We keep turning away sheet-metal subcontractors who make aluminium front panels and enclosures, because we have nothing to sell them. I want a CNC turret punch press: the sheet lies flat, the machine moves it under the punch and picks its own tools. Sheets are 1500 x 2500 mm, now and then 1500 x 3000 (two bites are fine for those). Most are 1.5 mm aluminium, but some go up to 4 mm mild steel. We need 250 kN of punching force, 300 hits a minute at 25 mm pitch in the 1.5 mm aluminium, long moves at 60 m/min in both directions, and holes within 0.2 mm of where they belong. Sliding about mustn't scratch the faces.

The customers own thick-turret tools, sizes A to D, and those have to fit. The dies are 25.4, 47.6, 88.9 and 125.4 mm across and 30.2 high. The punch guides are 25.4, 47.8, 69.85 and 109.5 mm. Every tool is 208 mm from punch tip to head. They want at least 22 tools ready, mostly A and B but some C and D, and slots at any angle without a separate tool for each angle.

It goes into a 7 x 6 m bay with a floor good for 18 tonnes, a 400 V three-phase supply fused at 63 A, and air at 6 bar. It needs the CE mark, so nobody may be able to reach the moving tools or the moving sheet. We'd build 120 a year, and each should cost us no more than about €130,000 to make. Remember what we are: a welding and machining shop with one portal mill, 6 m long, and no way to grind gear teeth.

# The design

## What the hits and sheets ask for

- **Force.** A 50.8 mm hole in 4 mm mild steel takes π × 50.8 × 4 × 350 N/mm² = 223 kN. I design for 300 kN, which leaves room for the stripping springs.
- **Sheet.** The heaviest is 1.5 × 3.0 × 0.004 m × 7850 = 141 kg. I allow 150 kg.
- **Pace.** 300 hits a minute is 200 ms a hit, and the sheet can move only while the tool is clear of it.
- **Supply.** 63 A at 400 V is 43.6 kVA for everything.

## Choices, sized at the brief's limits

| Question | Option | Result |
| --- | --- | --- |
| Frame | C, open toward the feed, 1580 deep | At 250 kN the lower limb sinks about 1.3 mm. Both limbs tilt, and punch and die shift 0.26 mm apart; the die has 0.15 a side. Loses |
| | **Closed ring**, same plates | Lower limb 0.3 mm, shift about 0.02 mm |
| Ram | Hydraulic, 200 bar | 0.4 l a stroke × 300 = 120 l/min, or 40 kW at constant pressure. That takes nearly the whole supply. Loses |
| | Servo directly on the eccentric | 250 kN × 13.5 mm = 3.4 kNm before friction: a very large motor. Loses |
| | **Servo through 3:1 gears** | 1.1 kNm at the motor |
| X drive | Ball screw, 2.9 m | A 40 mm bar with fixed ends whirls near 1300 rpm; 60 m/min at 40 lead needs 1500. Loses |
| | **Rack and pinion** | No whirling |
| Turning tools | A motor at each sleeve | Four motors and cables on rotating discs. Loses on cost |
| | **One fixed motor** | Belts, shafts through the turrets' hubs, and gears |

The frame figures treat each limb as a beam of two 40 mm plates, with stiff columns.

## A ring that the sheet moves through

The throat is 4015 long and 865 high. With the clamped edge under the punch, the sheet's far edge lies at y = 4400, 80 short of the far wall. The crossbeam passes through the throat and runs on a rail girder at each side.

The frame is two 40 mm plates joined by webs. At 120 a year, flat plate avoids a 5 m casting pattern, which serves the cost. The plates weigh about 4.6 t together, and at 5.2 m long the frame fits the portal mill. The throat, bearing bores and seats are machined after welding and stress relief.

## Thirty-two millimetres of stroke

The ram needs 6 mm of free travel above the tool heads, 22 for the guide to cross the gap down to the dies, 1 because the punch rests behind its guide's face, and 3 into the die. That makes 32, so the throw is 16.

In 4 mm sheet the punch makes contact 7 mm above bottom, where the lever is 13.5 mm. 300 kN then needs 4.0 kNm plus friction; the motor's 2100 Nm peak gives 6.3 kNm before losses. Its 63 kW peaks exceed the supply, so the drive has a capacitor bank and its infeed is limited to 30 A. The whole machine draws 51 A.

Under a hit the lower turret settles 0.1 mm onto an anvil, so its bearings carry little of the blow.

## Twenty-six tools on one circle

Both turrets carry their stations on a 450 radius: 12 A, 10 B, 2 C and 2 D. The small dies share holders, five in each. One 2 kW servo turns both discs by two chains, 17:68, at 30 rpm. Tapered shot pins lock them at the rim, outside the tool circle, so an error there shrinks at the tool.

Two B stations turn. A 1 kW servo drives a sun gear in each turret, and idlers pass the motion to the sleeves. With 46, 104 and 46 teeth of module 3, the two centre distances of 225 add up to the 450 radius, and every sleeve turns 1:1.

## Moving panels without scratching them

Nylon bristles carry the sheet 4 mm above the dies. Ball tables would roll on hard points. Two air clamps grip a 12 mm strip and open 7 mm. For 3 m sheets, two cylinders hold the work on steel rests while the clamps move.

Y has a 5.5 kW servo and a 40 × 40 ball screw, for 75 m/min. X has a 2 kW servo, a 10:1 gearbox and an 84 mm pinion, for 79 m/min.

## Pieces, materials and processes

| Pieces | Material | Process and what it asks |
| --- | --- | --- |
| Frame, girders, crossbeam | S235 | Flame cut or sawn, welded, relieved, milled; pads carry stock for facing |
| Turret discs | 42CrMo4 | Flame cut, turned, bored |
| Rod, ram guide, hubs, turret supports, bearing housings | GJS-600 | Sand cast, machined; 2° draft on parted faces |
| Gear case, bearing retainers, screw supports | GJL-300 | Sand cast, machined |
| Eccentric, ram | 42CrMo4 | Turned, induction hardened, ground |
| Ram gear; ram pinion; sun and idler gears | 42CrMo4; 20MnCr5; C45 | Hobbed and hardened; only bores and seats are ground |
| Locating and guide bushes | 100Cr6 | Turned, hardened, ground |
| Punches and dies; guides | D2; 20MnCr5 | Turned, hardened, ground |
| Plain bushes | CuSn12 | Turned from cast tube |
| Saddle, apron, clamp bar | 7075-T6 | Milled, to keep the carriage light |
| Covers and guards | mostly DC01, 2 mm | Laser cut, folded, powder coated |

Motors, rails, screw, ground rack and its pinion, rolling bearings, chains, belts, cylinders, brushes and nearly all controls are bought.

## Order of assembly

1. Stand the frame on its mounts. Fit ram guide, rod, ram, eccentric, gears and motor.
2. Bolt on the girders, align rails and screw, and pass the beam through the throat. Add centre tables, carriage, clamps and anvil.
3. Build each turret on its support and slide it in from the side. Add pin stands, upright shafts, chains and belts, then their motors.
4. Fit outer tables, brushes, guards and cabinet; wire and pipe; close the throat guards and covers.

Each die holder is aligned with a mandrel before its fitted holes are reamed with the turret.

## Check against the brief

| Target | Verdict |
| --- | --- |
| 250 kN | Met at the motor: with 0.1 friction on the eccentric's 75 radius, 250 kN × 21 mm = 5.3 kNm, of 6.3 before gear losses. Fatigue of shaft, rod and frame welds is to be worked out |
| 1500 × 2500 sheet | Met: travel 1530 and 2520. The last edge reaches the punch centre as the carriage meets its buffer. What the jaws cover needs a regrip |
| 1500 × 3000 | Met with one regrip: 2500 of travel and a 500 shift |
| 4 mm steel | Met for punches to 50.8: 223 kN at 350 N/mm². The 88.9 punch would need 391 kN: missed there. Such holes must be nibbled with a smaller punch, which leaves a scalloped edge; whether that will do is still to be asked. The control must work out each hit from the length of the cut and the sheet's thickness and strength, and refuse any above 250 kN |
| 300 hits/min at 25 mm | Missed on long Y runs, otherwise to be tested. In 1.5 mm sheet the tool is clear for 231° of the turn, or 128 ms. Y needs about 90 ms, with its peak of 11 kN on an estimated 800 kg. Spread over all 128 ms, a move still takes 800 × 4 × 0.025 / 0.128² = 4.9 kN, and a long run 4.9 × √(128/200) = 3.9 kN r.m.s. The motor is rated for 3.7 kN, so such a run has to go slightly slower: missed there. Y needs a motor rated for that load, with time to settle; its inertia, drive and current are to be worked out |
| 60 m/min | Met: 75 and 79 |
| Holes within 0.2 | To be tested. X lost motion is 0.02 at the rack plus 0.04 in the gearbox; screw, shot pins and heat must be added up |
| No scratches | To be tested; the jaws' serrations mark the gripped strip |
| Customers' tools | Met for all four sizes: seats and bushes have the brief's diameters, and 205 shut height + 3 into the die = 208 |
| 22 tools, any slot angle | Met: 26, two of them turning |
| 7 × 6 m bay | To be checked with the fence: the machine takes 5.5 × 5.2, and a 3 m sheet sweeps 6.0 across. That leaves 0.5 a side, in which the fence must fit with room to load |
| 18 t | To be weighed; 16 t is expected, from a comparable machine |
| 63 A; 6 bar | Met as drawn: 51 A, and cylinders sized at 6 bar. That leaves 12 A for the stronger Y motor, but the axes' 20 A breaker already carries 19 and must grow with it |
| CE, no reach | Tools: fixed guards and locked doors, to be assessed. Moving sheet: missed until it is fenced off. We must deliver a fence with each machine, its gate locked until all has stopped, free to open from inside, and barring a restart while it is open or anyone is within. The pin that sheets are set against keeps its air then, for loading: its valve shares the clamps' supply, from ahead of the dump valve, and the control moves any sheet clear of it and raises it before the gate is freed. While a sheet still lies over it, it stays down. The clamps keep their air too, and close from 7 mm: they need a finger guard |
| €130,000 | Not costed; the parts list must be priced before release. The plate frame, shared turret and tool motors and bought motion parts serve it |
| 120 a year, one mill, no gear grinding | No teeth are ground here. The mill has about two working days a machine; the hours it needs are to be worked out |

Trade-offs, with clamps and wrist bush still open:

- Peak torque lasts only to 63 kW / 2100 Nm = 30 rad/s, about 95 strokes a minute, so heavy holes go slowly.
- The clamps hold about 1.5 kN at a friction of 0.2. A 141 kg sheet's centre lies 750 out from clamps 885 apart, so in X each takes 0.98 of the pull and slips at 0.75 kN / (0.98 × 141 kg) = 5.4 m/s². The control must stay well below that, or the clamps must grip harder.
- The wrist bush sees 300 kN / (60 × 70) = 71 N/mm², or 83 if oil grooves take 10 of its length. It has an oil feed, but its wear life must be worked out before release, and pin and bush enlarged if it falls short.
- The supplied dies have 0.3 clearance, for 1.5 mm sheet; thicker sheet needs other dies.
- Replacing the upper index belt means lifting off both geared motors.

The model below still has the smaller Y motor, and no fence or finger guards at the clamps. All three hold up its release, as do the open sums above.

design.py (build123d, millimetres) builds the pieces and their assembly, and ends with product, the parts list, where each made piece names the folder of its shop programs. Its other words: bodies: what moves as one, the first standing still; joins: how the copies of a body hold; joints: a tree, each at 0 in the pose drawn; stops: copies that meet at the end of a range; loops: pins that close a linkage; couples: gears, screws, belts and cables; followers: pushed along until they touch; springs: their two ends; order: each copy with the way it comes from, and how far; show: about six seconds of the product at work; beside: lies by the product; carries: the load of its use; yearly: how many are made in a year; spec: the ratings, loads, sizes and flows of such a product; drives: what moves each axis; tools: tool points with their payload; harnesses: wires and cables with their ends, holds and runs, cut to length; tolerances: datums, sizes and fits that matter, by piece. Part 1 of 13:

FILE: design.py
"""CNC turret punch press: 300 kN servo ram, 26 stations, sheet 1500 x 2500."""

from collections import namedtuple
from functools import cache
from math import acos, asin, atan2, ceil, cos, degrees, dist, hypot, inf, pi, radians, sin, tan

from build123d import *


# ---------------------------------------------------------------- Sizes
# x = 0 is the middle of the frame, y = 0 lies just before the nose of the rear column, z = 0 is the floor.
SIDES, HANDS, LEVELS = (1, -1), ("right", "left"), ("lower", "upper")
SHEET, STOUT, HEAVY, PANE_T = 2, 3, 4, 6  # covers and guards; cabinet plates and light brackets; rails and heavy brackets; windows
TIGHT, SEAT = 0.02, 0.015  # light press fits and bearing seats, on the diameter
SHRINK, TAPER_SEAT = 0.06, 0.035  # shrink fits of the ram gears; seats of the turrets' taper roller bearings
PLAY, HUB_PLAY, STRIKER_PLAY = 0.05, 0.08, 0.2  # running fits, and the spigots of hubs and striker, off the shaft
RAM_PLAY, JOURNAL_PLAY, WRIST_PLAY, FINE_PLAY = 0.12, 0.16, 0.07, 0.03  # oil films of the ram drive; ground fits of tools and sleeves
DRAFT, CAST_R = 2, 8  # iron castings: degrees, inside corners
ROOT_R = 0.6  # shoulders of hardened pieces
DATUM_H = 4  # shoulders that rails and rack are set against

# Frame
FRAME_LENGTH, FRAME_HALF, SIDE_T = 5200, 260, 40
WEB_HALF = FRAME_HALF - SIDE_T
SEAT_X = FRAME_HALF - 2  # seats milled into the side plates
FRAME_BOTTOM, FRAME_SHOULDER, FRAME_CROWN = 40, 2210, 2275
NOSE_Y, NOSE_Z, LEAN, CHIN = 10, 450, 7.5, 40
END_T, END_INSET, END_SEAM, END_LENGTH, CHIN_LENGTH = 20, 10, 80, 1760, 525
THROAT_Y, THROAT_FLOOR, THROAT_ROOF, THROAT_T = (465, 4480), 600, 1465, 60
TOP_Z, WEB_T, DOUBLER_T = 2195, 40, 60
LOWER_RIBS, UPPER_RIBS = (860, 1800, 2770, 3030, 3650), (1500, 2585, 3215, 3900)
MOUNT_X, MOUNT_YS, FOOT_Z, FOOT_T = 615, (860, 4500), 90, 35
PANEL_W, PANEL_H, PANEL_R, PANEL_AT = 375, 545, 10, 368  # louvre panel; its middle, up the leaning plate
LOUVRE, LOUVRE_PITCH, LOUVRE_ROWS = (66, 14, 6), (164, 25.5), 17
HATCH_H, HATCH_AT = 1560, 880  # turret drive hatch
BIN_W, BIN_H = 200, 140
SLUG_HOLE, GUIDE_SPIGOT, SLING_HOLE = 110, 190, 160
LUG_H, LUG_EYE_Z = 100, 50  # the lifting lugs take 13.5 t bow shackles

# Work line
DIE_LINE, PUNCH_Y, PUNCH_FORCE, SHEET_KG = 870, 2900, 300000, 150
SHEET_WIDTH = 1500
PASS_LIFT = 4  # the sheet travels so far above the dies, on the bristles' tips and the jaws' lips

# Ram drive
THROW, ROD_LENGTH, SHUT_HEIGHT = 16, 260, 205
GEAR_MODULE, PINION_TEETH, GEAR_TEETH, GEAR_X, GEAR_FACE = 5, 21, 63, 320, 95
MOTOR_Z, MOTOR_X = 1900, 465
ECCENTRIC_Z = MOTOR_Z - GEAR_MODULE * (PINION_TEETH + GEAR_TEETH) / 2
WRIST_Z = ECCENTRIC_Z + THROW - ROD_LENGTH
STRIKER_Z, STRIKER_H, STRIKER_D, STRIKER_SHIM_T = DIE_LINE + SHUT_HEIGHT + 2 * THROW, 52, 124, 3  # the shim is ground, or changed, to set the shut height
RAM_Z = STRIKER_Z + STRIKER_H + STRIKER_SHIM_T
ECCENTRIC_D, ECCENTRIC_W, WRIST_D, WRIST_W, RAM_D = 150, 110, 60, 70, 140
MAIN_BEARING, MAIN_BEARING_X, HOUSING_D = (100, 180, 60.3), 100, 230
BEARING_FLOAT = 2  # each way in the right housing; two rings fill it in the left one
CASE_BEARING, GEAR_NUT = (75, 115, 20), (85, 110, 16)  # at both ends of the pinion, and outside the gear
MOTOR_D, MOTOR_FLANGE_T, MOTOR_BOLTS, MOTOR_SHAFT_L = 420, 25, 450, 110
GUIDE_LENGTH, GUIDE_FLANGE_T, RAM_BUSH_L, RAM_SEAL, SHAFT_SEAL = 275, 30, 200, (140, 170, 15), (115, 140, 12)
BIG_END, SMALL_END, RAM_BUSH_D, GEAR_SEAT = (ECCENTRIC_D + 20, 240), (WRIST_D + 12, 112), RAM_D + 20, 90
SPLINES, SPLINE_DS, SPLINE_W, SPLINE_PLAY = 8, (52, 60), 10, 0.1  # ISO 14, 8 x 52 x 60: the motor's shaft slides in the pinion
RAM_BACKLASH, INDEX_BACKLASH, GEAR_KEYWAY = 0.3, 0.03, (25, 50.4)  # the index gears are paired in sets

# Turrets
TRACK_R, TURRET_R, TURRET_T, TURRET_GAP, HOLDER_H, DIE_H = 450, 550, 95, 22, 40, 30.2  # a die lifts 20.2 out of its seat, and passes between holder and upper turret
TURRET_Y = PUNCH_Y + TRACK_R
LOWER_TOP, UPPER_BOTTOM, GEAR_POCKET = DIE_LINE - 50, DIE_LINE + TURRET_GAP, 28
DIE_SEAT = DIE_LINE - DIE_H - LOWER_TOP
REACHES = (LOWER_TOP - TURRET_T - THROAT_FLOOR, THROAT_ROOF - UPPER_BOTTOM - TURRET_T)  # frame to disc: lower, upper
WEBS = (TURRET_T, TURRET_T - GEAR_POCKET)  # disc under the index gears
PIN_ZS, PIN_STROKE, STAND_Y, STAND_T = (773, 955), 25, TURRET_Y + TURRET_R + 5, 100
PIN_RESERVE = 3  # stroke that is left when a shot pin has seated in its taper
TURRET_BEARING, INDEX_BEARING, IDLER_BEARING = (100, 150, 32), (35, 62, 14), (25, 52, 15)
HUB_SEAL, HUB_D, HUB_FLANGE, HUB_SPIGOT, SPROCKET_BORE, GEAR_COVER_T, DOWEL = (120, 150, 12), 210, (330, 25), 190, 164, 3, (12, 50)
SUPPORT_T, HUB_Z, SPROCKET_T, PULLEY_Z, PULLEY_W = 55, 77, 11, 5, 29  # from the frame's face
CHAIN_PITCH, CHAIN_ROLLER, SMALL_TEETH, LARGE_TEETH, CHAIN_LINKS = 19.05, 12.07, 17, 68, 178  # 12B
FREE_LINKS, TAKE_UP = CHAIN_LINKS - (SMALL_TEETH + LARGE_TEETH) / 2, 25  # the take-up is more than two links' worth
CHAIN_CENTRES = round(CHAIN_PITCH / 4 * (FREE_LINKS + (FREE_LINKS ** 2 - 2 * ((LARGE_TEETH - SMALL_TEETH) / pi) ** 2) ** 0.5), 1)
PULLEY_TEETH, BELT_PITCH, BELT_W, BELT_BACK, BELT_TOOTH = 44, 10, 25, 2, (5, 2.5, 25)  # AT10; a tooth's tip, height and flank angle
PULLEY_D, PULLEY_FLANGE = BELT_PITCH * PULLEY_TEETH / pi - 1.82, (145, 1.5)
BELT_ROOM = 78  # half the tunnels' width: a slack belt passes beside a pulley's flange, and flat under it
INDEX_MODULE, SUN_TEETH, IDLER_TEETH, INDEX_FACE = 3, 46, 104, (3, 21)
SHAFT_YS, SHAFT_D, SHAFT_TOP, PILLOW_ZS, PILLOW_H = (TURRET_Y + CHAIN_CENTRES, 4840), 35, 1520, (780, 1280), 47.6  # turret and index drives; UCP 207
KEY_W, KEY_SEAT, KEY_TOP, INDEX_KEY_L, SHAFT_KEY_L, SHAFT_KEY_Z = 10, 12.5, 20.8, 18, 32, SHAFT_TOP - 20  # keyed shaft and hub 35
PAD_T, SLIDE_T, SHELF_Z = 30, 20, 1595
SLIDE_X = -PILLOW_H - PAD_T

# Thick-turret tooling: die, guide; the punch's point, body, stem and thread; disc springs and head
Tool = namedtuple("Tool", "die guide point body stem thread head")
TOOLS = {"A": Tool(25.4, 25.4, 12.7, 19.7, 16, 10, 31.5), "B": Tool(47.6, 47.8, 31.7, 31.7, 28, 16, 56),
         "C": Tool(88.9, 69.85, 50.8, 50.8, 40, 24, 80), "D": Tool(125.4, 109.5, 88.9, 88.9, 56, 24, 112)}
SLOT_POINT, DIE_CLEARANCE, STRIPPER_PLAY = (30, 5), 0.3, 0.5  # the turning stations' punch
DIE_ENTRY, STRIPPER_LEAD = 3, 1  # a punch ends so deep in its die, and rests so far behind its guide's face
TOOL_LENGTH, HEAD_H, GUIDE_H, GUIDE_FLANGE, STRIPPER_D, STRIPPER_T, PUNCH_SHOULDER = SHUT_HEIGHT + DIE_ENTRY, 15, 140, 7, 38, 6, 125
TOOL_TOP = STRIPPER_LEAD + TOOL_LENGTH
HEAD_Z, THREAD_RELIEF, HEAD_SCREW_Z, HEAD_TAP = TOOL_TOP - HEAD_H, (2.3, 3), 8.5, 14  # the head is screwed down on the stem's shoulder, which takes the blow
# What is ground off in sharpening is made up by shims: to 2 under the head, across shoulder and spring, and to 1.5 under the die.
SMALL_DIES = (("B", -19.5), ("A", -9), ("A", 0), ("A", 9), ("B", 19.5))  # share one holder
HOLDER_ANGLES = {"AB": (38, 117), "C": (155.5,), "D": (77.5,)}  # on each half turn from station 1
HALF_TURNS = (0, 180)  # the two turning stations
STATIONS = [(size, half + middle + off) for half in HALF_TURNS for kind, middles in HOLDER_ANGLES.items() for middle in middles
            for size, off in (SMALL_DIES if kind == "AB" else [(kind, 0)])]
TOOLED = [("B", 18.5), ("A", 38), ("D", 77.5), ("B", 198.5), ("C", 335.5)]  # the other stations are free for the user's own tools

# Linear guides: rail width and height, square block's top, width, length and hole square
Guide = namedtuple("Guide", "width height top block_w block_l holes")
RAIL_35, RAIL_30, RAIL_PITCH = Guide(34, 29, 55, 70, 112, 50), Guide(28, 26, 45, 60, 100, 40), 80

# Y axis
Y_RANGE = (-25, SHEET_WIDTH + 5)  # the sheet's far edge lies under the punch at 0, and its clamped edge at the sheet's width
ARM_YS, ARM_T, FLANGE_T = (347, 1320, 2290), 30, 25
GIRDER_X, GIRDER_Y, GIRDER_Z, GIRDER_WALL = (690, 890), (350, 2690), (460, 580), 10
Y_RAIL_X, Y_RAIL_Z, Y_RAIL_Y, Y_BLOCK_YS = 810, 600, (510, 2670), (605, 1085)
SCREW_Z, Y_LEAD, SCREW_BEARING = 700, 40, (30, 62, 30)
SCREW_FLOAT = 1  # the motor's end locates the screw; the tail's bearing pair slides so far each way in its seat
Y_MOTOR_Y, NUT_Y, NUT_FLANGE, BUFFER_L, CAP_T = 470, (720, 850), 14, 23, 12
TAIL_BUFFER_L, SCREW_BELLOWS, SCREW_PLEATS = 163, (122, 150), 56  # the screw is covered where the sheet passes over it
SUPPORT_YS = (NUT_Y[0] + Y_RANGE[0] - BUFFER_L - CAP_T, NUT_Y[1] + NUT_FLANGE + Y_RANGE[1] + TAIL_BUFFER_L + CAP_T)
COVER_X, COVER_Y, COVER_Z, COVER_CHAMFER = (265, 912), (180, ARM_YS[0]), (488, 858), (110, 88)

# Crossbeam and X axis
X_RANGE = (-20, 2500)
BEAM_HALF, BEAM_Y, BEAM_Z, BEAM_W, BEAM_H, BEAM_WALL = 2330, 600, 885, 250, 100, 6
BED_HALF, BED_T, STRIP_T = 2200, 20, 15
BEAM_MID, BED_Z, STRIP_Y = BEAM_Y + BEAM_W / 2, BEAM_Z + BEAM_H + BED_T, BEAM_Y + BEAM_W + STRIP_T
CARRIAGE_X, SADDLE_HALF, SADDLE_T = -1545, 150, 28
SADDLE_Z = BED_Z + RAIL_30.top
TOP_RAIL_Y, TOP_RAIL_X, FRONT_RAIL_X = 670, (-1705, 1095), (-1945, 1335)
RACK_MODULE, RACK_TEETH, X_PINION_TEETH, RACK_Y, RACK_BACK = 3, 288, 28, 742, 26
RACK_L, X_PINION_Y = RACK_TEETH * pi * RACK_MODULE, RACK_Y + RACK_MODULE * X_PINION_TEETH / 2
X_BACKLASH, SADDLE_SHIFT = 0.02, 1  # ground teeth; the saddle shifts so far each way under its screws to set the mesh
HOOD_Y, HOOD_Z = 520, SADDLE_Z + SADDLE_T
HOOD = [(0, 0), (425, 0), (425, 292), (407, 373), (106, 373), (0, 267)]
END_CAP_L, END_CAP_Z, END_CAP_CHAMFER = 190, (911, 1087), 57
BELLOWS_H, PLEAT_DEPTH, PLEATS = 75, 16, (88, 72)
BELLOWS_GUIDE_X, BELLOWS_GUIDE_Z, BELLOWS_GUIDE_PITCH = (460, BED_HALF - 2), (-18, 8), 425  # a bright strip along the bed's edge, where no chain tray lies
BAR_Y, BAR_W, BAR_Z, BAR_HALF, T_SLOT_Y = STRIP_Y + RAIL_30.top, 80, (895, 1000), 650, 965
CLAMP_XS, CLAMP_HALF, CLAMP_STOP = (-1065, -1950), 55, 635
FLOAT_PIN, JAW_PIN, ROD_PIN, JAW_TIP, JAW_TOP = (50, 55), (270, 22), (110, 30), 422, 70  # from the bar's face and the die line

# Energy chains: where the middles of their two runs and of their bends lie with both axes at home
Y_CHAIN_X, Y_CHAIN_W, Y_CHAIN_H, Y_CHAIN_ZS, Y_CHAIN_BEND, Y_CHAIN_ENDS = 335, 106, 70, (1010, 1545), 420, (545, 1365)
X_CHAIN_Y, X_CHAIN_W, X_CHAIN_H, X_CHAIN_ZS, X_CHAIN_BEND, X_CHAIN_SHOE, X_CHAIN_SOLE = 560, 66, 48, (1021, 1189), -1820, 86, 4
CHAIN_BACKBEND = {"X": 0.4, "Y": 0.1}  # degrees beyond straight at which the links' stops meet, so that the runs carry themselves
CHAIN_RADIUS = {"X": 80, "Y": 250}  # the tightest bends; the runs lie further apart, which leaves length for the overtravel to the buffers
CHAIN_PLAY, CHAIN_LUG, LID_SLOT = 0.1, (26, 3), (8, 4, 2)
SHOE_SCREWS, SHOE_TIES = {"X": (40, 17), "Y": (72, 30)}, {"X": 70, "Y": 45}  # from the pivot of a chain's end, along and across
TRAY_X, FEED_TRAY_X, TRAY_Z, TRAY_BRACKET_XS = (-1900, -560), (-560, 200), 991, (-1470, -830, -190)
ANCHOR_HALF, ANCHOR_ROOM, SHELF_L = 70, Y_CHAIN_H - 2 * (CHAIN_LUG[1] + STOUT), 78

# Tables
TUBE, TUBE_WALL, TABLE_Z, TABLE_X, TABLE_Y, EDGING_H = 50, 4, 848, (957, 2730), 495, 60
SIDE_TUBE_YS, FAR_TUBE_YS = (522, 1103, 2665), (2735, 4297)
SIDE_TUBE_X, CENTRE_TUBE_X, FAR_TUBE_X = (971, 2716), (35, 765), (35, 2716)
CENTRE_RUNNERS, SIDE_RUNNERS, FAR_RUNNERS = (168, 725), (1075, 1510, 2100, 2703), (620, 1075, 1510, 2100, 2703)
LEGS, LEG_D, LEG_WALL, LEG_Z = [(2640, 565), (2640, 2600), (2640, 2850), (2640, 4230), (1570, 2850), (1570, 4230)], 80, 3, 110
BRACKET_YS, BRACKET_Z, BRACKET_TUBE, TABLE_GUSSET, GUSSET_HOLE = (565, 2300), 582, 60, (105, 8), 28
BRUSH_L, BRUSH_T, BRUSH_X, CENTRE_BRUSH_X, TUFT_PITCH = 1610, 8, (875, 2705), (25, 780), 25
BRUSH_YS = (sum(SIDE_TUBE_YS[1:]) / 2, sum(FAR_TUBE_YS) / 2)
BRUSH_H = DIE_LINE + PASS_LIFT - TABLE_Z
ORIGIN_PIN, HOLD_DOWN, HOLD_REACH = (-2515, 1460), (410, 2850, 1010), 80
HOLD_STROKE, HOLD_LIFT, HOLD_ROD, REST_W = 80, 60, 145, 50  # the pad meets its steel rest well before the piston's end

# Housings and guards
HOUSING_Y, HOUSING_Z, HOUSING_CHAMFER, HOUSING_X = (2400, 3720), (1492, FRAME_CROWN), (230, 156), 548
DOOR_X, DOOR_BEVEL, DOOR_RIM = 680, (90, 80), 50
CAP_SIZE, CAP_R, CAP_Z, CAP_X = 545, 50, 1890, 905
SIGHT_X, SIGHT_Z, SIGHT_W, SIGHT_H, LATCH_Z = 420, 1884, 52, 262, 1686
GUARD_X, GUARD_Y, GUARD_Z = 572, (2750, 4460), (965, 1490)
BROW_Y, BROW_X, BROW_Z, NOTCH_Z = 2680, 490, (1120, 1269), 1075
GUARD_DOOR_Y, GUARD_DOOR_Z, DOOR_WINDOW = (2810, 3230), (995, 1457), (250, 346)
REAR_WINDOW_AT, REAR_WINDOW, JOG_AT, JOG_PANEL = (4145, 1270), (285, 112), (3510, 1260), (280, 165)
SHEET_SLOT_ZS, SHEET_SLOT_FLARE, SHEET_ROOM = (DIE_LINE - 5, UPPER_BOTTOM), 10, 30  # the throat guards pass the widest sheet to the end of Y
STOP_ATS = ((3310, 1230), (3800, 1300))  # stop buttons on the guards

# Control cabinet
CABINET_AT, CABINET_D, CABINET_W, CABINET_H, PLINTH_H, DUCT_Y = (-2355, 4500), 600, 700, 2075, 110, 4720
FAN_AT, FAN_CUT, VENT_Z, GLAND_AT, GLAND_D, FLOOR_PASSES = (450, 560), 177, 720, (100, 130), 32, ((210, 215), (215, 105), (210, -215))
DIN_RAIL, POWER_RAIL_Z, CONTROL_RAIL_Z, EARTH_BAR, BARB = (35, 7.5), 1812, 1625, 16, 0.5
DUCT_SIDE, DUCT_HALVES, DUCT_DEPTH, DUCT_SPAN, DUCT_ZS, TRUNK_Y, TRUNK_Z = 275, (30, 20), 80, (450, 1925), (1110, 1525, 1720, 1905), 215, 280
PLATE_PASSES = ((-DUCT_SIDE, 1260), (DUCT_SIDE, 1850))  # to the CNC and to the main switch
RAM_DRIVE, AXIS_DRIVE = (320, 600, 300), (100, 250, 210)  # wide, high, deep
RAM_AMPS, AXIS_AMPS, CONTROL_AMPS = 30, (9, 4, 4, 2), 2  # from the mains, without end; the ram drive's infeed is limited to this, and its capacitors give the peaks
MAINS_AMPS, CONTROL_VOLTS, SUPPLY_CABLE = RAM_AMPS + sum(AXIS_AMPS) + CONTROL_AMPS, 24, 20.3

# Interface board
BOARD, BOARD_T, BOARD_Z, BOARD_PLUG_Y, CNC_SOCKET_X = (230, 100), 1.6, 20, -40, -30
BOARD_INPUTS = ["LOWER_IN", "LOWER_OUT", "UPPER_IN", "UPPER_OUT", "RIGHT_UP", "LEFT_UP", "WARP", "AIR", "OIL_LEVEL", "OIL_PRESSURE", "ORIGIN_DOWN", "CLAMP_SEEN", "CLAMPS_SHUT", "PEDAL", "SAFE"]
BOARD_OUTPUTS = {"RESET": 1, "ACCESS": 1, "PINS": 2, "HOLD": 2, "UNCLAMP": 2, "ORIGIN": 2, "PUMP": 30}  # watts
BOARD_PLUGS = {"J1": (95, ["+24V", "0V"]), "J2": (-83, ["+24VF", "0V", *BOARD_INPUTS[:-2]]), "J3": (-45, ["+24VF", "PEDAL", "0V"]),  # place along the edge, nets
               "J4": (-1, ["SAFE", "+24VF", "0V", "RESET", "ACCESS"]), "J5": (30, [*list(BOARD_OUTPUTS)[2:6], "+24VF"]), "J6": (64, ["PUMP", "+24VF"])}
CNC_PINS = {1 + k // 2 + 13 * (k % 2): f"CNC_{name}" for k, name in enumerate([*BOARD_INPUTS, *BOARD_OUTPUTS])} | {12: "CNC_0V", 13: "+24VF"}

# Ways of cables, hoses and oil lines
TROUGH_X, TROUGH_Y, TROUGH_Z, TROUGH_W, TROUGH_H = 115, (THROAT_Y[0] - THROAT_T, THROAT_Y[1] + THROAT_T), 1980, 86, 50
LADDER_W, LADDER_D, RUNG, RUNG_PITCH, CONDUIT_W = 180, 40, 24, 90, 25
FRAME_PASS_Z, LOWER_PASS_Z, UPPER_PASS_Z, PASS_D = 118, 1580, 2085, 60
LANE_YS, RAM_PASSES, HOSE_PASS_Y = (3480, 3600), (3560, 3380), 3280  # leads and hoses in the left housing; power and encoder into the right one
ANCHOR_Y, ROOF_PASS_X, BUSH_HOLE, INLET_X, STUD_COLLAR = Y_CHAIN_ENDS[1] + ANCHOR_HALF, 330, 80, 45, 3
BANJO, ELBOW, BLOCK_ELBOW = (50, 25), (20, 18), (-49, -58, 48)  # where hoses enter the fittings
LANE_PITCH, TIE_GAP = 15, 2.5
OIL_PASS, DISTRIBUTOR_BACK, LEG_TIE, HOOD_HOSE_X, CLAMP_HOSES = 14, (-7, -10), (-30, 125), 45, (610, 670)

# Screws: pitch, clearance hole, and the cap head's diameter and key
METRIC = {3: (0.5, 3.4, 5.5, 2.5), 4: (0.7, 4.5, 7, 3), 5: (0.8, 5.5, 8.5, 4), 6: (1, 6.6, 10, 5), 8: (1.25, 9, 13, 6),
          10: (1.5, 11, 16, 8), 12: (1.75, 13.5, 18, 10), 16: (2, 17.5, 24, 14), 20: (2.5, 22, 30, 17)}
BUTTON_HEADS = {4: (7.6, 2.2, 2.5), 5: (9.5, 2.75, 3), 6: (10.5, 3.3, 4), 8: (14, 4.4, 5)}
FITTED_SCREW = (12, 16, 18, 9, 6)  # ISO 7379 with M10: shoulder, thread length, head diameter and height, key
HEX_HEAD = (24, 10)  # ISO 4017 with M16, threaded up to its head: across the flats, height
G_EIGHTH = (9.73, 0.907)  # ports for oil and grease
CIRCLIPS = {25: (23.9, 1.2, 3), 35: (33, 1.5, 3.9)}  # DIN 471 by shaft: groove, thickness, width

# ---------------------------------------------------------------- Features
# Each works on the piece that is being built. Across an axis, points are (y, z) for x, (x, z) for y and (x, y) for z.
ADD, CUT, KEEP = Mode.ADD, Mode.SUBTRACT, Mode.INTERSECT
RIGHT, LEFT, FAR, NEAR, UP, DOWN = (1, 0, 0), (-1, 0, 0), (0, 1, 0), (0, -1, 0), (0, 0, 1), (0, 0, -1)
TOWARD = {RIGHT: Rot(0, 90, 0), LEFT: Rot(0, -90, 0), FAR: Rot(-90, 0, 0), NEAR: Rot(90, 0, 0), UP: Rot(0, 0, 0), DOWN: Rot(0, 180, 0)}
TURNED = {1: Rot(0, 0, 0), -1: Rot(0, 0, 180)}  # a piece that serves both sides, turned round
FLIPPED = {1: Rot(0, 0, 0), -1: Rot(0, 180, 0)}  # or turned over


def both(half):
    return (-half, half)


def middle(span):
    return (span[0] + span[1]) / 2


def length(span):
    return span[1] - span[0]


def pressed(d):
    """The diameter of a bush or pin that is pressed into a bore of d, about H7/s6."""
    return d + round(0.03 + d / 3400, 2)


def bush_bore(inside, outside):
    """The bore of a loose bush, which closes to inside when it is pressed into a bore of outside."""
    return inside + round((pressed(outside) - outside) * inside / outside, 2)


def polar(r, angle):
    return (r * cos(radians(angle)), r * sin(radians(angle)))


def bolt_circle(d, count, start=0):
    return [polar(d / 2, start + 360 * k / count) for k in range(count)]


def grid(us, vs):
    return [(u, v) for u in us for v in vs]


def row(pitch, count):
    return [pitch * (k - (count - 1) / 2) for k in range(count)]


def oblong(us, vs, r=0):
    return [(us[0], vs[0], r), (us[1], vs[0], r), (us[1], vs[1], r), (us[0], vs[1], r)]


def outline(points):
    """The face inside the corners (u, v) or (u, v, radius)."""
    corners, runs = [Vector(p[0], p[1]) for p in points], []
    for k, corner in enumerate(corners):
        r = points[k][2] if len(points[k]) > 2 else 0
        if not r:
            runs.append([corner])
            continue
        back, on = (corners[k - 1] - corner).normalized(), (corners[(k + 1) % len(corners)] - corner).normalized()
        half = acos(back.dot(on)) / 2
        runs.append([corner + back * (r / tan(half)), corner + (back + on).normalized() * (r / sin(half) - r), corner + on * (r / tan(half))])
    edges = []
    for run, following in zip(runs, runs[1:] + runs[:1]):
        if len(run) == 3:
            edges.append(Edge.make_three_point_arc(*run))
        if (following[0] - run[-1]).length > 1e-6:
            edges.append(Edge.make_line(run[-1], following[0]))
    return Face(Wire(edges))


def extent(axis, span):
    low, high = sorted(span)
    return {"x": Plane.YZ.offset(low), "y": Plane.XZ.offset(-high), "z": Plane.XY.offset(low)}[axis], high - low


def prism(axis, span, shape, mode=ADD, spots=((0, 0),)):
    """Extrudes a face, or the outline through a list of corners, at each spot."""
    plane, amount = extent(axis, span)
    with BuildSketch(plane) as section:
        with Locations(*spots):
            add(outline(shape) if isinstance(shape, list) else shape)
    extrude(section.sketch, amount, dir=plane.z_dir, mode=mode)


def block(xs, ys, zs, mode=ADD, r=0):
    prism("z", zs, oblong(xs, ys, r), mode)


def boss(axis, span, d, spots=((0, 0),), mode=ADD):
    plane, amount = extent(axis, span)
    with BuildSketch(plane) as section:
        with Locations(*spots):
            Circle(d / 2)
    extrude(section.sketch, amount, dir=plane.z_dir, mode=mode)


def bore(axis, span, d, spots=((0, 0),)):
    boss(axis, span, d, spots, CUT)


def turned(profile, mode=ADD):
    """Revolves corners (radius, z) about z."""
    with BuildSketch(Plane.XZ) as section:
        add(outline(profile))
    revolve(section.sketch, Axis.Z, mode=mode)


def stepped(start, steps, hole=0, lead=0.5):
    """A shaft or sleeve along z from start, by steps (diameter, up to z, radius in the shoulder there if any), with a lead-in at each end."""
    profile, z, root = [], start, []
    for (d, to, *radius), (following, *_) in zip(steps, [*steps[1:], [0]]):
        profile += [(d / 2, z, *root), (d / 2, to, *radius * (following > d))]
        z, root = to, radius * (following < d)
    inside = [(hole / 2, z), (hole / 2, start)]
    if lead:
        (r0, z0), (r1, z1) = profile[0], profile[-1]
        profile = [(r0 - lead, z0), (r0, z0 + lead), *profile[1:-1], (r1, z1 - lead), (r1 - lead, z1)]
    if lead and hole:
        inside = [(hole / 2 + lead, z), (hole / 2, z - lead), (hole / 2, start + lead), (hole / 2 + lead, start)]
    turned(profile + inside)


def lead_in(d, z, inward, size=1):
    """Chamfers the mouth of a bore about z, which runs on up (1) or down (-1)."""
    turned([(0, z), (d / 2 + size, z), (d / 2, z + inward * size), (0, z + inward * size)], CUT)


def drafted(axis, start, end, shape, mode=ADD, draft=DRAFT):
    """Extrudes an outline from start, narrowing toward end."""
    plane, _ = extent(axis, (start, start))
    face = plane * (outline(shape) if isinstance(shape, list) else shape)
    onward = Vector({"x": RIGHT, "y": FAR, "z": UP}[axis]) * (end - start)
    add(Solid.extrude_taper(face if face.normal_at().dot(onward) > 0 else -face, onward, draft), mode=mode)


def key_shape(wide, long):
    """DIN 6885 A."""
    return oblong(both(wide / 2), both(long / 2), wide / 2)


def round_face(d, u=0, v=0):
    return Face(Wire.make_circle(d / 2, Plane((u, v, 0))))


def circlip_groove(d, z, toward):
    """DIN 471, from the face at z that the clip holds."""
    groove, thick, _ = CIRCLIPS[d]
    turned(oblong((groove / 2, d), sorted((z, z + toward * (thick + 0.1)))), CUT)


def box_tube(axis, span, w, h, wall):
    prism(axis, span, oblong(both(w / 2), both(h / 2), 2 * wall))
    prism(axis, span, oblong(both(w / 2 - wall), both(h / 2 - wall), wall), CUT)


def beside(path, distance, closed=False):
    """The path moved to its left."""
    points, moved = [Vector(p[0], p[1]) for p in path], []
    for k, point in enumerate(points):
        ways = [point - points[k - 1]] * (closed or k > 0) + [points[(k + 1) % len(points)] - point] * (closed or k < len(points) - 1)
        a, b = (Vector(-way.Y, way.X).normalized() for way in (ways[0], ways[-1]))
        shifted = point + (a + b) * (distance / (1 + a.dot(b)))
        moved.append((shifted.X, shifted.Y))
    return moved


def folded(axis, span, path, t=SHEET, r=None):
    """Sheet bent along a path, with the metal on the path's left and the inside radius r."""
    r, other = r or t, beside(path, t)
    lefts = [(b[0] - a[0]) * (c[1] - b[1]) > (b[1] - a[1]) * (c[0] - b[0]) for a, b, c in zip(path, path[1:], path[2:])]
    face = [path[0], *((*p, r + t if left else r) for p, left in zip(path[1:], lefts)), path[-1]]
    back = [other[0], *((*p, r if left else r + t) for p, left in zip(other[1:], lefts)), other[-1]]
    prism(axis, span, face + back[::-1])


def pan(plane, corners, legs, edges=None, t=SHEET):
    """A sheet whose outer face lies on the plane, within corners that run anticlockwise. Its edges are folded away
    from that face by legs (outward, down); the flanges meet inner edge to inner edge, to be welded."""
    points, up = [plane.from_local_coords(p) for p in corners], plane.z_dir
    slopes = [0, *(atan2(down, out) for out, down in legs)]
    setbacks = [2 * t * tan((b - a) / 2) for a, b in zip(slopes, slopes[1:])] + [0]
    count = len(points)
    edges = range(count) if edges is None else edges
    ways = [(points[(k + 1) % count] - points[k]).normalized() for k in range(count)]
    flat = []  # the corners of what stays flat
    for k in range(count):
        before, after = (setbacks[0] * (e % count in edges) for e in (k - 1, k))
        flat.append(points[k] + (ways[k] * before - ways[k - 1] * after) / ways[k - 1].cross(ways[k]).dot(up))
    solids = [Solid.extrude(Face(Wire.make_polygon(flat)), up * -t)]
    for k in edges:
        way, outward = ways[k], ways[k].cross(up)
        flares = [tan(radians(way.get_angle(ways[e % count])) / 2) * (e % count in edges) for e in (k - 1, k + 1)]
        a, b = flat[k] + way * 0.25, flat[(k + 1) % count] - way * 0.25
        for n, leg in enumerate(legs):
            normal, new = (up * cos(s) + outward * sin(s) for s in slopes[n:n + 2])
            section = Face(Wire.make_polygon([a, b, b - normal * t, a - normal * t]))
            solids.append(Solid.revolve(section, degrees(slopes[n + 1] - slopes[n]), Axis(a - normal * 2 * t, way)))
            a, b = (p + (new - normal) * 2 * t for p in (a, b))
            run = way.cross(new) * (hypot(*leg) - setbacks[n] - setbacks[n + 1])
            c, d = a + run - way * flares[0] * run.dot(outward), b + run + way * flares[1] * run.dot(outward)
            solids.append(Solid.extrude(Face(Wire.make_polygon([a, b, d, c])), new * -t))
            a, b = c, d
    add(solids)


def spur_teeth(module, teeth, backlash=INDEX_BACKLASH):
    """The section of a 20 degree involute gear, with a tooth on +v."""
    pitch_r, pressure = module * teeth / 2, radians(20)
    base_r, tip_r, root_r = pitch_r * cos(pressure), pitch_r + module, pitch_r - 1.25 * module
    nose, deep, fillet_path = 0.2 * module, 1.05 * module, []  # the hob's corner rounds the roots of a pinion
    corner = (pi * module + backlash) / 4 - deep * tan(pressure) - nose / cos(pressure)
    for t in (deep / tan(pressure) * (k / 5) ** 1.5 for k in range(6)):
        u, v = (side * (1 + nose / hypot(t, deep)) for side in (t, deep))
        fillet_path.append((hypot(u, pitch_r - v), 180 / teeth - degrees((corner - t) / pitch_r + atan2(u, pitch_r - v))))
    start = fillet_path[-1][0] if base_r > root_r else root_r
    flank = []
    for r in (start + (tip_r - start) * (k / 4) ** 1.5 for k in range(5)):
        roll = acos(min(base_r / r, 1))
        flank.append((r, degrees((pi * module - backlash) / (4 * pitch_r) + tan(pressure) - pressure - tan(roll) + roll)))
    foot, edges = (fillet_path if start > root_r else flank)[0][1], []
    for at in (90 + 360 * k / teeth for k in range(teeth)):
        rising, falling = [Vector(polar(r, at - a)) for r, a in flank], [Vector(polar(r, at + a)) for r, a in flank[::-1]]
        edges += [Edge.make_spline(rising), Edge.make_three_point_arc(rising[-1], polar(tip_r, at), falling[0]), Edge.make_spline(falling),
                  Edge.make_three_point_arc(*(polar(root_r, at + a) for a in (foot, 180 / teeth, 360 / teeth - foot)))]
        if start > root_r:
            edges += [Edge.make_spline([*(Vector(polar(r, at + s * a)) for r, a in fillet_path[:-1]), end]) for s, end in ((-1, rising[0]), (1, falling[-1]))]
    return Face(Wire(edges))


# ---------------------------------------------------------------- Places and fastenings
AT = {}  # piece: where each of its copies stands
SCREWS = {}  # set of screws: their size, what they go through and into, their places, and their names as copies of that size
Screws = namedtuple("Screws", "standard d length grip sunk through into places names")
CAP, BUTTON, GRUB, SUNK, FITTED, HEX = "ISO4762", "ISO7380", "ISO4026", "ISO10642", "ISO7379", "ISO4017"
SCREW_KINDS = {CAP: "Cap", BUTTON: "Button", GRUB: "Set", SUNK: "Countersunk", FITTED: "Fitted", HEX: "Hex"}
SCREW_STOCK = {}  # piece: standard, d, length
TAPS = {}  # piece: the threads that take something other than its screws
Tap = namedtuple("Tap", "place d pitch depth drilled")


def every(*pieces):
    """The names of the copies of these pieces, or sets of screws."""
    return [name for piece in pieces for name in (SCREWS[piece].names if piece in SCREWS else [f"{piece}-{k + 1}" for k in range(len(AT[piece]))])]


def screws(name, size, through, into, way, seat, spots, grip, sunk=0, on=None):
    """Screws of size (standard, d, length) on each copy of the pieces they go through (or at the places "on").
    Their heads face the way given and bear at seat, sunk so deep; the thread begins after grip."""
    through, into = ([p] if isinstance(p, str) else p for p in (through, into))
    axis = [abs(w) for w in way].index(1)
    stock = f"{SCREW_KINDS[size[0]]} screw M{size[1]}x{size[2]}"
    places = [place * Pos(*spot[:axis], seat, *spot[axis:]) * TOWARD[way] for place in on or [p for piece in through for p in AT[piece]] for spot in spots]
    SCREW_STOCK[stock], AT[stock] = size, AT.get(stock, []) + places
    SCREWS[name] = Screws(*size, grip, sunk, through, into, places, every(stock)[-len(places):])


def taps(piece, size, depth, places, drilled=None):
    """Threads of size (d, pitch) in the piece's own coordinates; z points out of each mouth."""
    TAPS.setdefault(piece, []).extend(Tap(place, *size, depth, drilled or depth + 2 * size[1]) for place in places)


def tap_profile(d, pitch, mouth, tapped, drilled):
    core = round(d - pitch, 1) / 2
    return [(0, mouth), (d / 2, mouth), (d / 2, tapped), (core, tapped), (core, drilled), (0, drilled - 0.6 * core)]


def screw_holes(body, piece):
    """Drills, counterbores and taps the piece for every screw that passes or enters it, and for its ports and lifting eyes."""
    drills, bounds, solid = {}, body.part.bounding_box(), body.part.solid()

    def metal(spot, z):
        point = (spot * Pos(0, 0, z)).position
        return all(a < v < b for a, v, b in zip(bounds.min, point, bounds.max)) and solid.is_inside(point)

    def drill(profile, spot):
        return Solid.revolve(Plane.XZ * outline(profile), 360, Axis.Z).moved(spot)

    for s in SCREWS.values():
        if piece not in s.into + s.through:
            continue
        pitch, clear, head, _ = METRIC[s.d]
        if s.standard == FITTED:
            clear, threaded, head, *_ = FITTED_SCREW
        for spot in (place.inverse() * screw for place in AT[piece] for screw in s.places):
            key = tuple(round(v, 1) for v in spot.position)
            if key in drills:
                continue
            if piece in s.into and metal(spot, -s.grip - 1):
                profile = tap_profile(s.d, pitch, 1 - s.grip, -s.length - 2 * pitch, -s.length - 4 * pitch)
                beyond = profile[-1][1] - 1.5
                if not metal(spot, beyond):  # tapped right through where the drill would leave a skin
                    profile[2:] = [(s.d / 2, beyond), (0, beyond)]
                if s.standard == FITTED:
                    profile[1:2] = [(clear / 2, 1 - s.grip), (clear / 2, threaded - s.length - 2), (s.d / 2, threaded - s.length - 2)]
                drills[key] = drill(profile, spot)
            elif piece not in s.into and (metal(spot, -0.4) or metal(spot, 0.4 - s.grip)):
                mouth = [(0, s.sunk + 1), (head / 2 + 0.5, s.sunk + 1), (head / 2 + 0.5, 0), (clear / 2, 0)] if s.sunk else [(0, 0), (clear / 2, 0)]
                if s.standard == SUNK:
                    mouth = [(0, 0), (1.12 * s.d, 0), (clear / 2, clear / 2 - 1.12 * s.d)]
                drills[key] = drill([*mouth, (clear / 2, -s.grip), (0, -s.grip)], spot)
    add([*drills.values(), *(drill(tap_profile(t.d, t.pitch, 1, -t.depth, -t.drilled), t.place) for t in TAPS.get(piece, []))], mode=CUT)


def dowel_holes(piece, span):
    """Reamed with the frame after aligning."""
    spots = [(AT[piece][0].inverse() * dowel * Pos(0, 0, DOWEL[1] / 2)).position for dowel in AT["Dowel"]]
    bore("z", span, DOWEL[0], [(spot.X, spot.Y) for spot in spots if abs(spot.Z) < 1])


@cache
def make_screw(standard, d, long):
    _, _, head, key = METRIC[d]
    shank = [(0, -long), (0.4 * d, -long), (d / 2, 0.1 * d - long), (d / 2, 0)]
    with BuildPart() as screw:
        if standard == CAP:
            top = d
            turned([*shank, (head / 2, 0), (head / 2, 0.9 * d), (head / 2 - 0.1 * d, top), (0, top)])
        elif standard == BUTTON:
            head, top, key = BUTTON_HEADS[d]
            turned([*shank, (head / 2, 0), (head / 2, 0.2 * top), (0.38 * head, 0.7 * top), (0.24 * head, top), (0, top)])
        elif standard == SUNK:
            top, key = 0, BUTTON_HEADS[d][2]
            turned([*shank[:3], (d / 2, -0.62 * d), (1.12 * d, 0), (0, 0)])
        elif standard == HEX:
            turned([*shank, (0, 0)])
            prism("z", (0, HEX_HEAD[1]), bolt_circle(HEX_HEAD[0] / cos(pi / 6), 6))
        elif standard == FITTED:
            shoulder, threaded, head, top, key = FITTED_SCREW
            stepped(-long, [(d, threaded - long), (shoulder - 0.02, 0), (head, top)], lead=1)
        else:
            top, key = 0, d / 2
            turned([*shank, (0, 0)])
        if standard != HEX:
            prism("z", (top - 0.55 * key, top), bolt_circle(key / cos(pi / 6), 6), CUT)
    return screw.part


# ---------------------------------------------------------------- Shapes that several pieces share
def ring(inside, outside, high, lead=0):
    with BuildPart() as piece:
        stepped(0, [(outside, high)], inside, lead)
    return piece.part


def inner_ring(bearing):
    hole, outside, wide = bearing
    with BuildPart() as piece:
        stepped(0, [(hole + 0.32 * (outside - hole), wide)], hole, 0)
        for z, inward in ((0, 1), (wide, -1)):
            lead_in(hole, z, inward, round(outside / 80))
    return piece.part


def outer_ring(bearing):
    hole, outside, wide = bearing
    with BuildPart() as piece:
        stepped(0, [(outside, wide)], lead=round(outside / 80))
        bore("z", (0, wide), hole + 0.32 * (outside - hole))
    return piece.part


def lip_seal(size):
    """DIN 3760; its lip looks along +z."""
    r, rim, high = size[0] / 2, size[1] / 2, size[2]
    with BuildPart() as seal:
        turned([(r + 1.5, 0), (rim, 0), (rim, high - 1), (rim - 0.5, high), (rim - 3, high), (rim - 3, 3), (r + 4, 3), (r + 5, high - 2), (r + 1.5, high - 2), (r, high - 4), (r, high - 5)])
    return seal.part


def circlip(d):
    groove, thick, wide = CIRCLIPS[d]
    eyes = [polar(groove / 2 + 2.2, 90 + a) for a in both(400 / d)]
    with BuildPart() as clip:
        boss("z", (0, thick), groove + 1.6 * wide, [(0, -0.2 * wide)])
        boss("z", (0, thick), 5, eyes)
        bore("z", (0, thick), groove)
        bore("z", (0, thick), 2, eyes)
        block(both(1.5), (0, d), (0, thick), CUT)
    return clip.part


def make_dowel():
    return ring(0, *DOWEL, 1)


def make_grease_nipple():
    with BuildPart() as nipple:
        turned([(0, -6), (G_EIGHTH[0] / 2, -6), (G_EIGHTH[0] / 2, 3), (2.4, 5), (2.4, 7), (3.25, 8.5), (2, 11), (0, 11)])
        prism("z", (0, 3), bolt_circle(11 / cos(pi / 6), 6))
    return nipple.part


def hex_nut(d, flats, high):
    with BuildPart() as nut:
        prism("z", (0, high), bolt_circle(flats / cos(pi / 6), 6))
        bore("z", (0, high), d)
    return nut.part


def slotted_nut(d, outside, high):
    with BuildPart() as nut:
        stepped(0, [(outside, high)], d)
        with PolarLocations(outside / 2, 4):
            Box(outside / 14, outside / 10, 3 * high, mode=CUT)
    return nut.part


def plate(piece, xs, ys, zs, r=0):
    with BuildPart() as body:
        block(xs, ys, zs, r=r)
        screw_holes(body, piece)
    return body.part


def tube(piece, axis, long, w=TUBE, h=TUBE, wall=TUBE_WALL):
    with BuildPart() as body:
        box_tube(axis, both(long / 2), w, h, wall)
        screw_holes(body, piece)
    return body.part


def rail_seat(piece, xs, ys, thick, datum_xs, datum_ys):
    """A pad that is milled after welding, with its datum shoulder."""
    with BuildPart() as body:
        block(xs, ys, (-thick, 0))
        block(datum_xs, datum_ys, (0, DATUM_H))
        screw_holes(body, piece)
    return body.part


def rail_holes(span):
    return [(x, 0) for x in row(RAIL_PITCH, length(span) // RAIL_PITCH)]


def rail_section(guide, gap=0):
    w, waist, h = guide.width / 2 + gap, 0.33 * guide.width + gap, guide.height
    half = [(w, 0), (w, 0.25 * h), (waist, 0.4 * h), (waist, 0.6 * h), (w, 0.75 * h), (w, h - 2), (w - 2, h + gap)]
    return half + [(-u, v) for u, v in half[::-1]]


def rail(piece, guide, span):
    with BuildPart() as body:
        prism("x", both(length(span) / 2), rail_section(guide))
        screw_holes(body, piece)
    return body.part


def rail_block(guide, elbow=None):
    with BuildPart() as body:
        block(both(guide.block_l / 2 - 14), both(guide.block_w / 2), (7, guide.top))
        block(both(guide.block_l / 2), both(guide.block_w / 2 - 1), (7, guide.top - 2))  # end caps and wipers
        prism("x", both(guide.block_l), rail_section(guide, PLAY), CUT)
        bore("z", (guide.top - 13, guide.top), 8, grid(both(guide.holes / 2), both(guide.holes / 2)))
        if elbow:  # for its oil line
            boss("y", (elbow[1] - 5, 2 - guide.block_w / 2), 9, [(elbow[0], elbow[2] - 14)])
            boss("z", (elbow[2] - 14, elbow[2]), 8, [elbow[:2]])
    return body.part


CYLINDER_HOLES = grid(both(28.25), both(28.25))  # ISO 21287, bore 63
CYLINDER_BOLTS = CYLINDER_HOLES[::3]  # two through bolts, on a diagonal


def cylinder_ports(stroke):
    return [(18, -9), (-18, -stroke - 36)]


def cylinder_case(stroke, ports=(0, 1), switches=True):
    """A compact air cylinder with a flow control in its front (0) and rear (1) port; its front face lies at z = 0."""
    with BuildPart() as case:
        block(both(39), both(39), (-stroke - 45, 0), r=8)
        bore("z", (-stroke - 30, -15), 63)
        bore("z", (-15, 0), 16)
        bore("z", (-stroke - 45, 0), 6.6, CYLINDER_HOLES)
        for y, z in (cylinder_ports(stroke)[k] for k in ports):  # G1/8
            boss("x", (39, BANJO[0] + 9), 15, [(y, z)])
            boss("z", (z - BANJO[1], z), 13, [(BANJO[0], y)])
        if switches:
            block((39, 45), both(3), (-stroke - 45, -10))
    return case.part


def cylinder_rod(reach):
    with BuildPart() as rod:
        stepped(-15, [(63 - PLAY, 0), (16 - PLAY, reach), (10, reach + 15)])
    return rod.part


GEARBOX_BOLTS, GEARBOX_SPIGOT = bolt_circle(130, 4, 45), 110  # planetary square 115
SOCKET_X, SOCKET_Z = 84, 245


@cache
def geared_servo_case():
    """Its flange face lies at z = 0 and its shaft points down."""
    with BuildPart() as case:
        block(both(57.5), both(57.5), (0, 12), r=8)
        stepped(-8, [(GEARBOX_SPIGOT, 0), (112, 115)])
        block(both(65), both(65), (115, 290), r=16)
        boss("z", (290, 335), 100)
        boss("x", (65, SOCKET_X + 14), 28, grid(both(20), [SOCKET_Z + 27]))  # angled power and encoder sockets
        boss("z", (SOCKET_Z, SOCKET_Z + 27), 25, grid([SOCKET_X], both(20)))
        bore("z", (-8, 40), 40)
        bore("z", (0, 12), 9, GEARBOX_BOLTS)
    return case.part


@cache
def geared_servo_shaft():
    with BuildPart() as shaft:
        stepped(-70, [(32, -10), (40 - PLAY, 40)])
        block(both(5), (10, 19), (-68, -25))  # key 10 x 8
    return shaft.part


# ---------------------------------------------------------------- Frame
FAR_END = Pos(0, FRAME_LENGTH, 0) * Rot(0, 0, 180)
REAR_FACE = Pos(0, NOSE_Y + END_INSET, NOSE_Z) * Rot(-LEAN, 0, 0)  # z runs up the leaning plate
WEB_X = both(WEB_HALF)
BOTTOM_TOP, TOP_UNDER = FRAME_BOTTOM + WEB_T, TOP_Z - WEB_T
AT["Right side plate"] = [Pos(WEB_HALF, 0, 0)]
AT["Left side plate"] = [Pos(-FRAME_HALF, 0, 0)]
SIDE_PLATES = ["Right side plate", "Left side plate"]
AT["Rear plate"], AT["Far plate"] = [REAR_FACE], [FAR_END * REAR_FACE]
AT["Chin plate"] = [REAR_FACE, FAR_END * REAR_FACE]
AT["Bottom plate"] = [Pos(0, FRAME_LENGTH / 2, FRAME_BOTTOM)]
AT["Top plate"] = [Pos(0, FRAME_LENGTH / 2, TOP_UNDER)]
AT["Rear wall"], AT["Far wall"] = [Pos(0, THROAT_Y[0] - THROAT_T, 0)], [Pos(0, THROAT_Y[1], 0)]
AT["Throat floor"], AT["Throat roof"] = [Pos(0, PUNCH_Y, THROAT_FLOOR)], [Pos(0, PUNCH_Y, THROAT_ROOF)]
AT["Lower rib"] = [Pos(0, y, BOTTOM_TOP) for y in LOWER_RIBS]
AT["Upper rib"] = [Pos(0, y, THROAT_ROOF + THROAT_T) for y in UPPER_RIBS]
AT["Doubler"] = [Pos(s * (WEB_HALF - DOUBLER_T / 2), PUNCH_Y, ECCENTRIC_Z) for s in SIDES]
AT["Drive web"] = [Pos(SLIDE_X - SLIDE_T, THROAT_Y[1] + THROAT_T, 0)]
AT["Lifting lug"] = [Pos(0, y, TOP_Z) for y in (1500, 3900)]
MOUNTS = [Pos(s * MOUNT_X, y, 0) * TURNED[s] for s in SIDES for y in MOUNT_YS]
AT["Foot plate"] = [mount * Pos(0, 0, FOOT_Z) for mount in MOUNTS]
AT["Foot gusset"] = [mount * Pos(0, y, FOOT_Z + FOOT_T) for mount in MOUNTS for y in both(65)]
AT["Mount pad"] = AT["Mount jack"] = MOUNTS
AT["Mount nut"] = [mount * Pos(0, 0, FOOT_Z + FOOT_T) for mount in MOUNTS]
AT["Louvre panel"] = [REAR_FACE * Pos(0, 0, PANEL_AT) * TOWARD[NEAR]]
AT["Nameplate"] = [REAR_FACE * Pos(0, 0, 1498) * TOWARD[NEAR]]
AT["Drive hatch"] = [FAR_END * REAR_FACE * Pos(0, 0, HATCH_AT) * TOWARD[NEAR]]

AT["Ram hatch"] = [Pos(0, PUNCH_Y, TOP_Z)]
AT["Slug bin"] = [Pos(-20, PUNCH_Y, BOTTOM_TOP)]
screws("Louvre panel screw", (BUTTON, 6, 12), "Louvre panel", "Rear plate", UP, SHEET, grid(both(173), row(248, 3)), SHEET)
screws("Nameplate screw", (BUTTON, 4, 8), "Nameplate", "Rear plate", UP, 1, grid(both(72), both(51)), 1)
screws("Drive hatch screw", (BUTTON, 6, 12), "Drive hatch", "Far plate", UP, SHEET, grid(both(173), row(735, 3)), SHEET)
screws("Ram hatch screw", (BUTTON, 6, 12), "Ram hatch", "Top plate", UP, SHEET, grid([0], both(165)), SHEET)
THROAT = oblong(THROAT_Y, (THROAT_FLOOR, THROAT_ROOF), 30)
TROUGH_WINDOW = oblong((-75, 60), (0, 110), 15)
ARM_SEATS = [oblong((y - 8, y + 148), (212, 588), 20) for y in ARM_YS]
SIDE_SEATS = {"Right side plate": [*ARM_SEATS, oblong([PUNCH_Y + y for y in both(262)], (MOTOR_Z - 405, MOTOR_Z + 207), 25)],
              "Left side plate": [*ARM_SEATS, oblong([PUNCH_Y + y for y in both(160)], [ECCENTRIC_Z + z for z in both(160)], 100)]}


def side_plate(piece):
    shoulder_y = NOSE_Y + (FRAME_SHOULDER - NOSE_Z) * tan(radians(LEAN))
    chin_y = NOSE_Y + (NOSE_Z - FRAME_BOTTOM) * tan(radians(CHIN))
    end = [(shoulder_y, FRAME_SHOULDER), (NOSE_Y, NOSE_Z), (chin_y, FRAME_BOTTOM)]
    with BuildPart() as body:
        with BuildSketch(Plane.YZ) as profile:
            with BuildLine():
                Polyline(*end, *[(FRAME_LENGTH - y, z) for y, z in end[::-1]])
                ThreePointArc((FRAME_LENGTH - shoulder_y, FRAME_SHOULDER), (FRAME_LENGTH / 2, FRAME_CROWN), end[0])
            make_face()
            fillet(profile.vertices().filter_by_position(Axis.Y, NOSE_Z - 1, NOSE_Z + 1), 200)
            fillet(profile.vertices().filter_by_position(Axis.Y, FRAME_SHOULDER - 1, FRAME_SHOULDER + 1), 30)
        extrude(amount=SIDE_T, dir=RIGHT)
        prism("x", (0, SIDE_T), THROAT, CUT)
        for seat in SIDE_SEATS[piece]:
            prism("x", (0, FRAME_HALF - SEAT_X) if piece == "Left side plate" else (SEAT_X - WEB_HALF, SIDE_T), seat, CUT)
        bore("x", (0, SIDE_T), HOUSING_D, [(PUNCH_Y, ECCENTRIC_Z)])
        bore("x", (0, SIDE_T), PASS_D, grid(LANE_YS, [LOWER_PASS_Z]))  # from housing to housing
        if piece == "Left side plate":
            prism("x", (0, SIDE_T), oblong(both(BIN_W / 2 + 12), (-12, BIN_H + 90), 25), CUT, [(PUNCH_Y, BOTTOM_TOP)])  # passes a heaped bin
            prism("x", (0, SIDE_T), oblong(both(68), both(33), 30), CUT, [(DUCT_Y, FRAME_PASS_Z)])  # from the floor duct
            bore("x", (0, SIDE_T), PASS_D, grid((LANE_YS[0], HOSE_PASS_Y), [UPPER_PASS_Z]))  # from the trough
        else:
            prism("x", (0, SIDE_T), oblong((-25, 60), both(25), 20), CUT, [(ANCHOR_Y, Y_CHAIN_ZS[1])])  # to the Y chain
            prism("x", (0, SIDE_T), oblong(both(55), both(35), 30), CUT, grid(RAM_PASSES, [UPPER_PASS_Z]))  # to the ram motor
            for d, floor in ((CASE_BEARING[1] - SEAT, CASE_BEARING_XS[0]), (PINION_ROOM, CASE_BEARING_XS[0] - 2)):  # the pinion's bearing
                bore("x", (floor - WEB_HALF, SIDE_T), d, [(PUNCH_Y, MOTOR_Z)])
            bore("x", (SEAT_X - WEB_HALF - DOWEL[1] / 2 - 3, SIDE_T), DOWEL[0], [(PUNCH_Y + y, MOTOR_Z + z) for y, z in CASE_DOWELS])
        screw_holes(body, piece)
    return body.part


def make_right_side_plate():
    return side_plate("Right side plate")


def make_left_side_plate():
    return side_plate("Left side plate")


def end_plate(piece, opening_at, opening_h):
    with BuildPart() as body:
        block(WEB_X, (0, END_T), (END_SEAM, END_LENGTH))
        prism("y", (0, END_T), oblong(both(150), both(opening_h / 2), 20), CUT, [(0, opening_at)])
        screw_holes(body, piece)
    return body.part


def make_rear_plate():
    return end_plate("Rear plate", PANEL_AT, PANEL_H - 65)


def make_far_plate():
    return end_plate("Far plate", HATCH_AT, HATCH_H - 60)


def make_chin_plate():
    with BuildPart() as body:
        folded("x", WEB_X, [(0, END_SEAM), (0, 0), polar(CHIN_LENGTH, CHIN + LEAN - 90)], END_T, 8 * END_T)  # rolled
    return body.part


def make_bottom_plate():
    return plate("Bottom plate", WEB_X, both(FRAME_LENGTH / 2 - 375), (0, WEB_T))


def make_top_plate():
    with BuildPart() as body:
        block(WEB_X, both(FRAME_LENGTH / 2 - 271), (0, WEB_T))
        prism("z", (0, WEB_T), oblong(both(100), both(140), 30), CUT, [(0, PUNCH_Y - FRAME_LENGTH / 2)])  # rod and ram go in here
        screw_holes(body, "Top plate")
    return body.part


def make_rear_wall():
    with BuildPart() as body:
        block(WEB_X, (0, THROAT_T), (BOTTOM_TOP, TOP_UNDER))
        prism("y", (0, THROAT_T), oblong(both(105), both(98), 10), CUT, [(0, SCREW_Z)])  # Y motor
        prism("y", (0, THROAT_T), TROUGH_WINDOW, CUT, [(TROUGH_X, TROUGH_Z)])
    return body.part


def make_far_wall():
    with BuildPart() as body:
        block(WEB_X, (0, THROAT_T), (BOTTOM_TOP, TOP_UNDER))
        prism("y", (0, THROAT_T), oblong(both(110), both(55), 10), CUT, [(0, THROAT_FLOOR + 55), (0, THROAT_ROOF - 55)])  # chains and belts
        prism("y", (0, THROAT_T), TROUGH_WINDOW, CUT, [(TROUGH_X, TROUGH_Z)])
        screw_holes(body, "Far wall")
    return body.part


def throat_plate(piece, zs, hole):
    with BuildPart() as body:
        block(WEB_X, [y - PUNCH_Y for y in THROAT_Y], zs)
        bore("z", zs, hole)
        dowel_holes(piece, both(DOWEL[1] / 2 + 3))
        screw_holes(body, piece)
    return body.part


def make_throat_floor():
    return throat_plate("Throat floor", (-THROAT_T, 0), SLUG_HOLE)


def make_throat_roof():
    return throat_plate("Throat roof", (0, THROAT_T), GUIDE_SPIGOT)
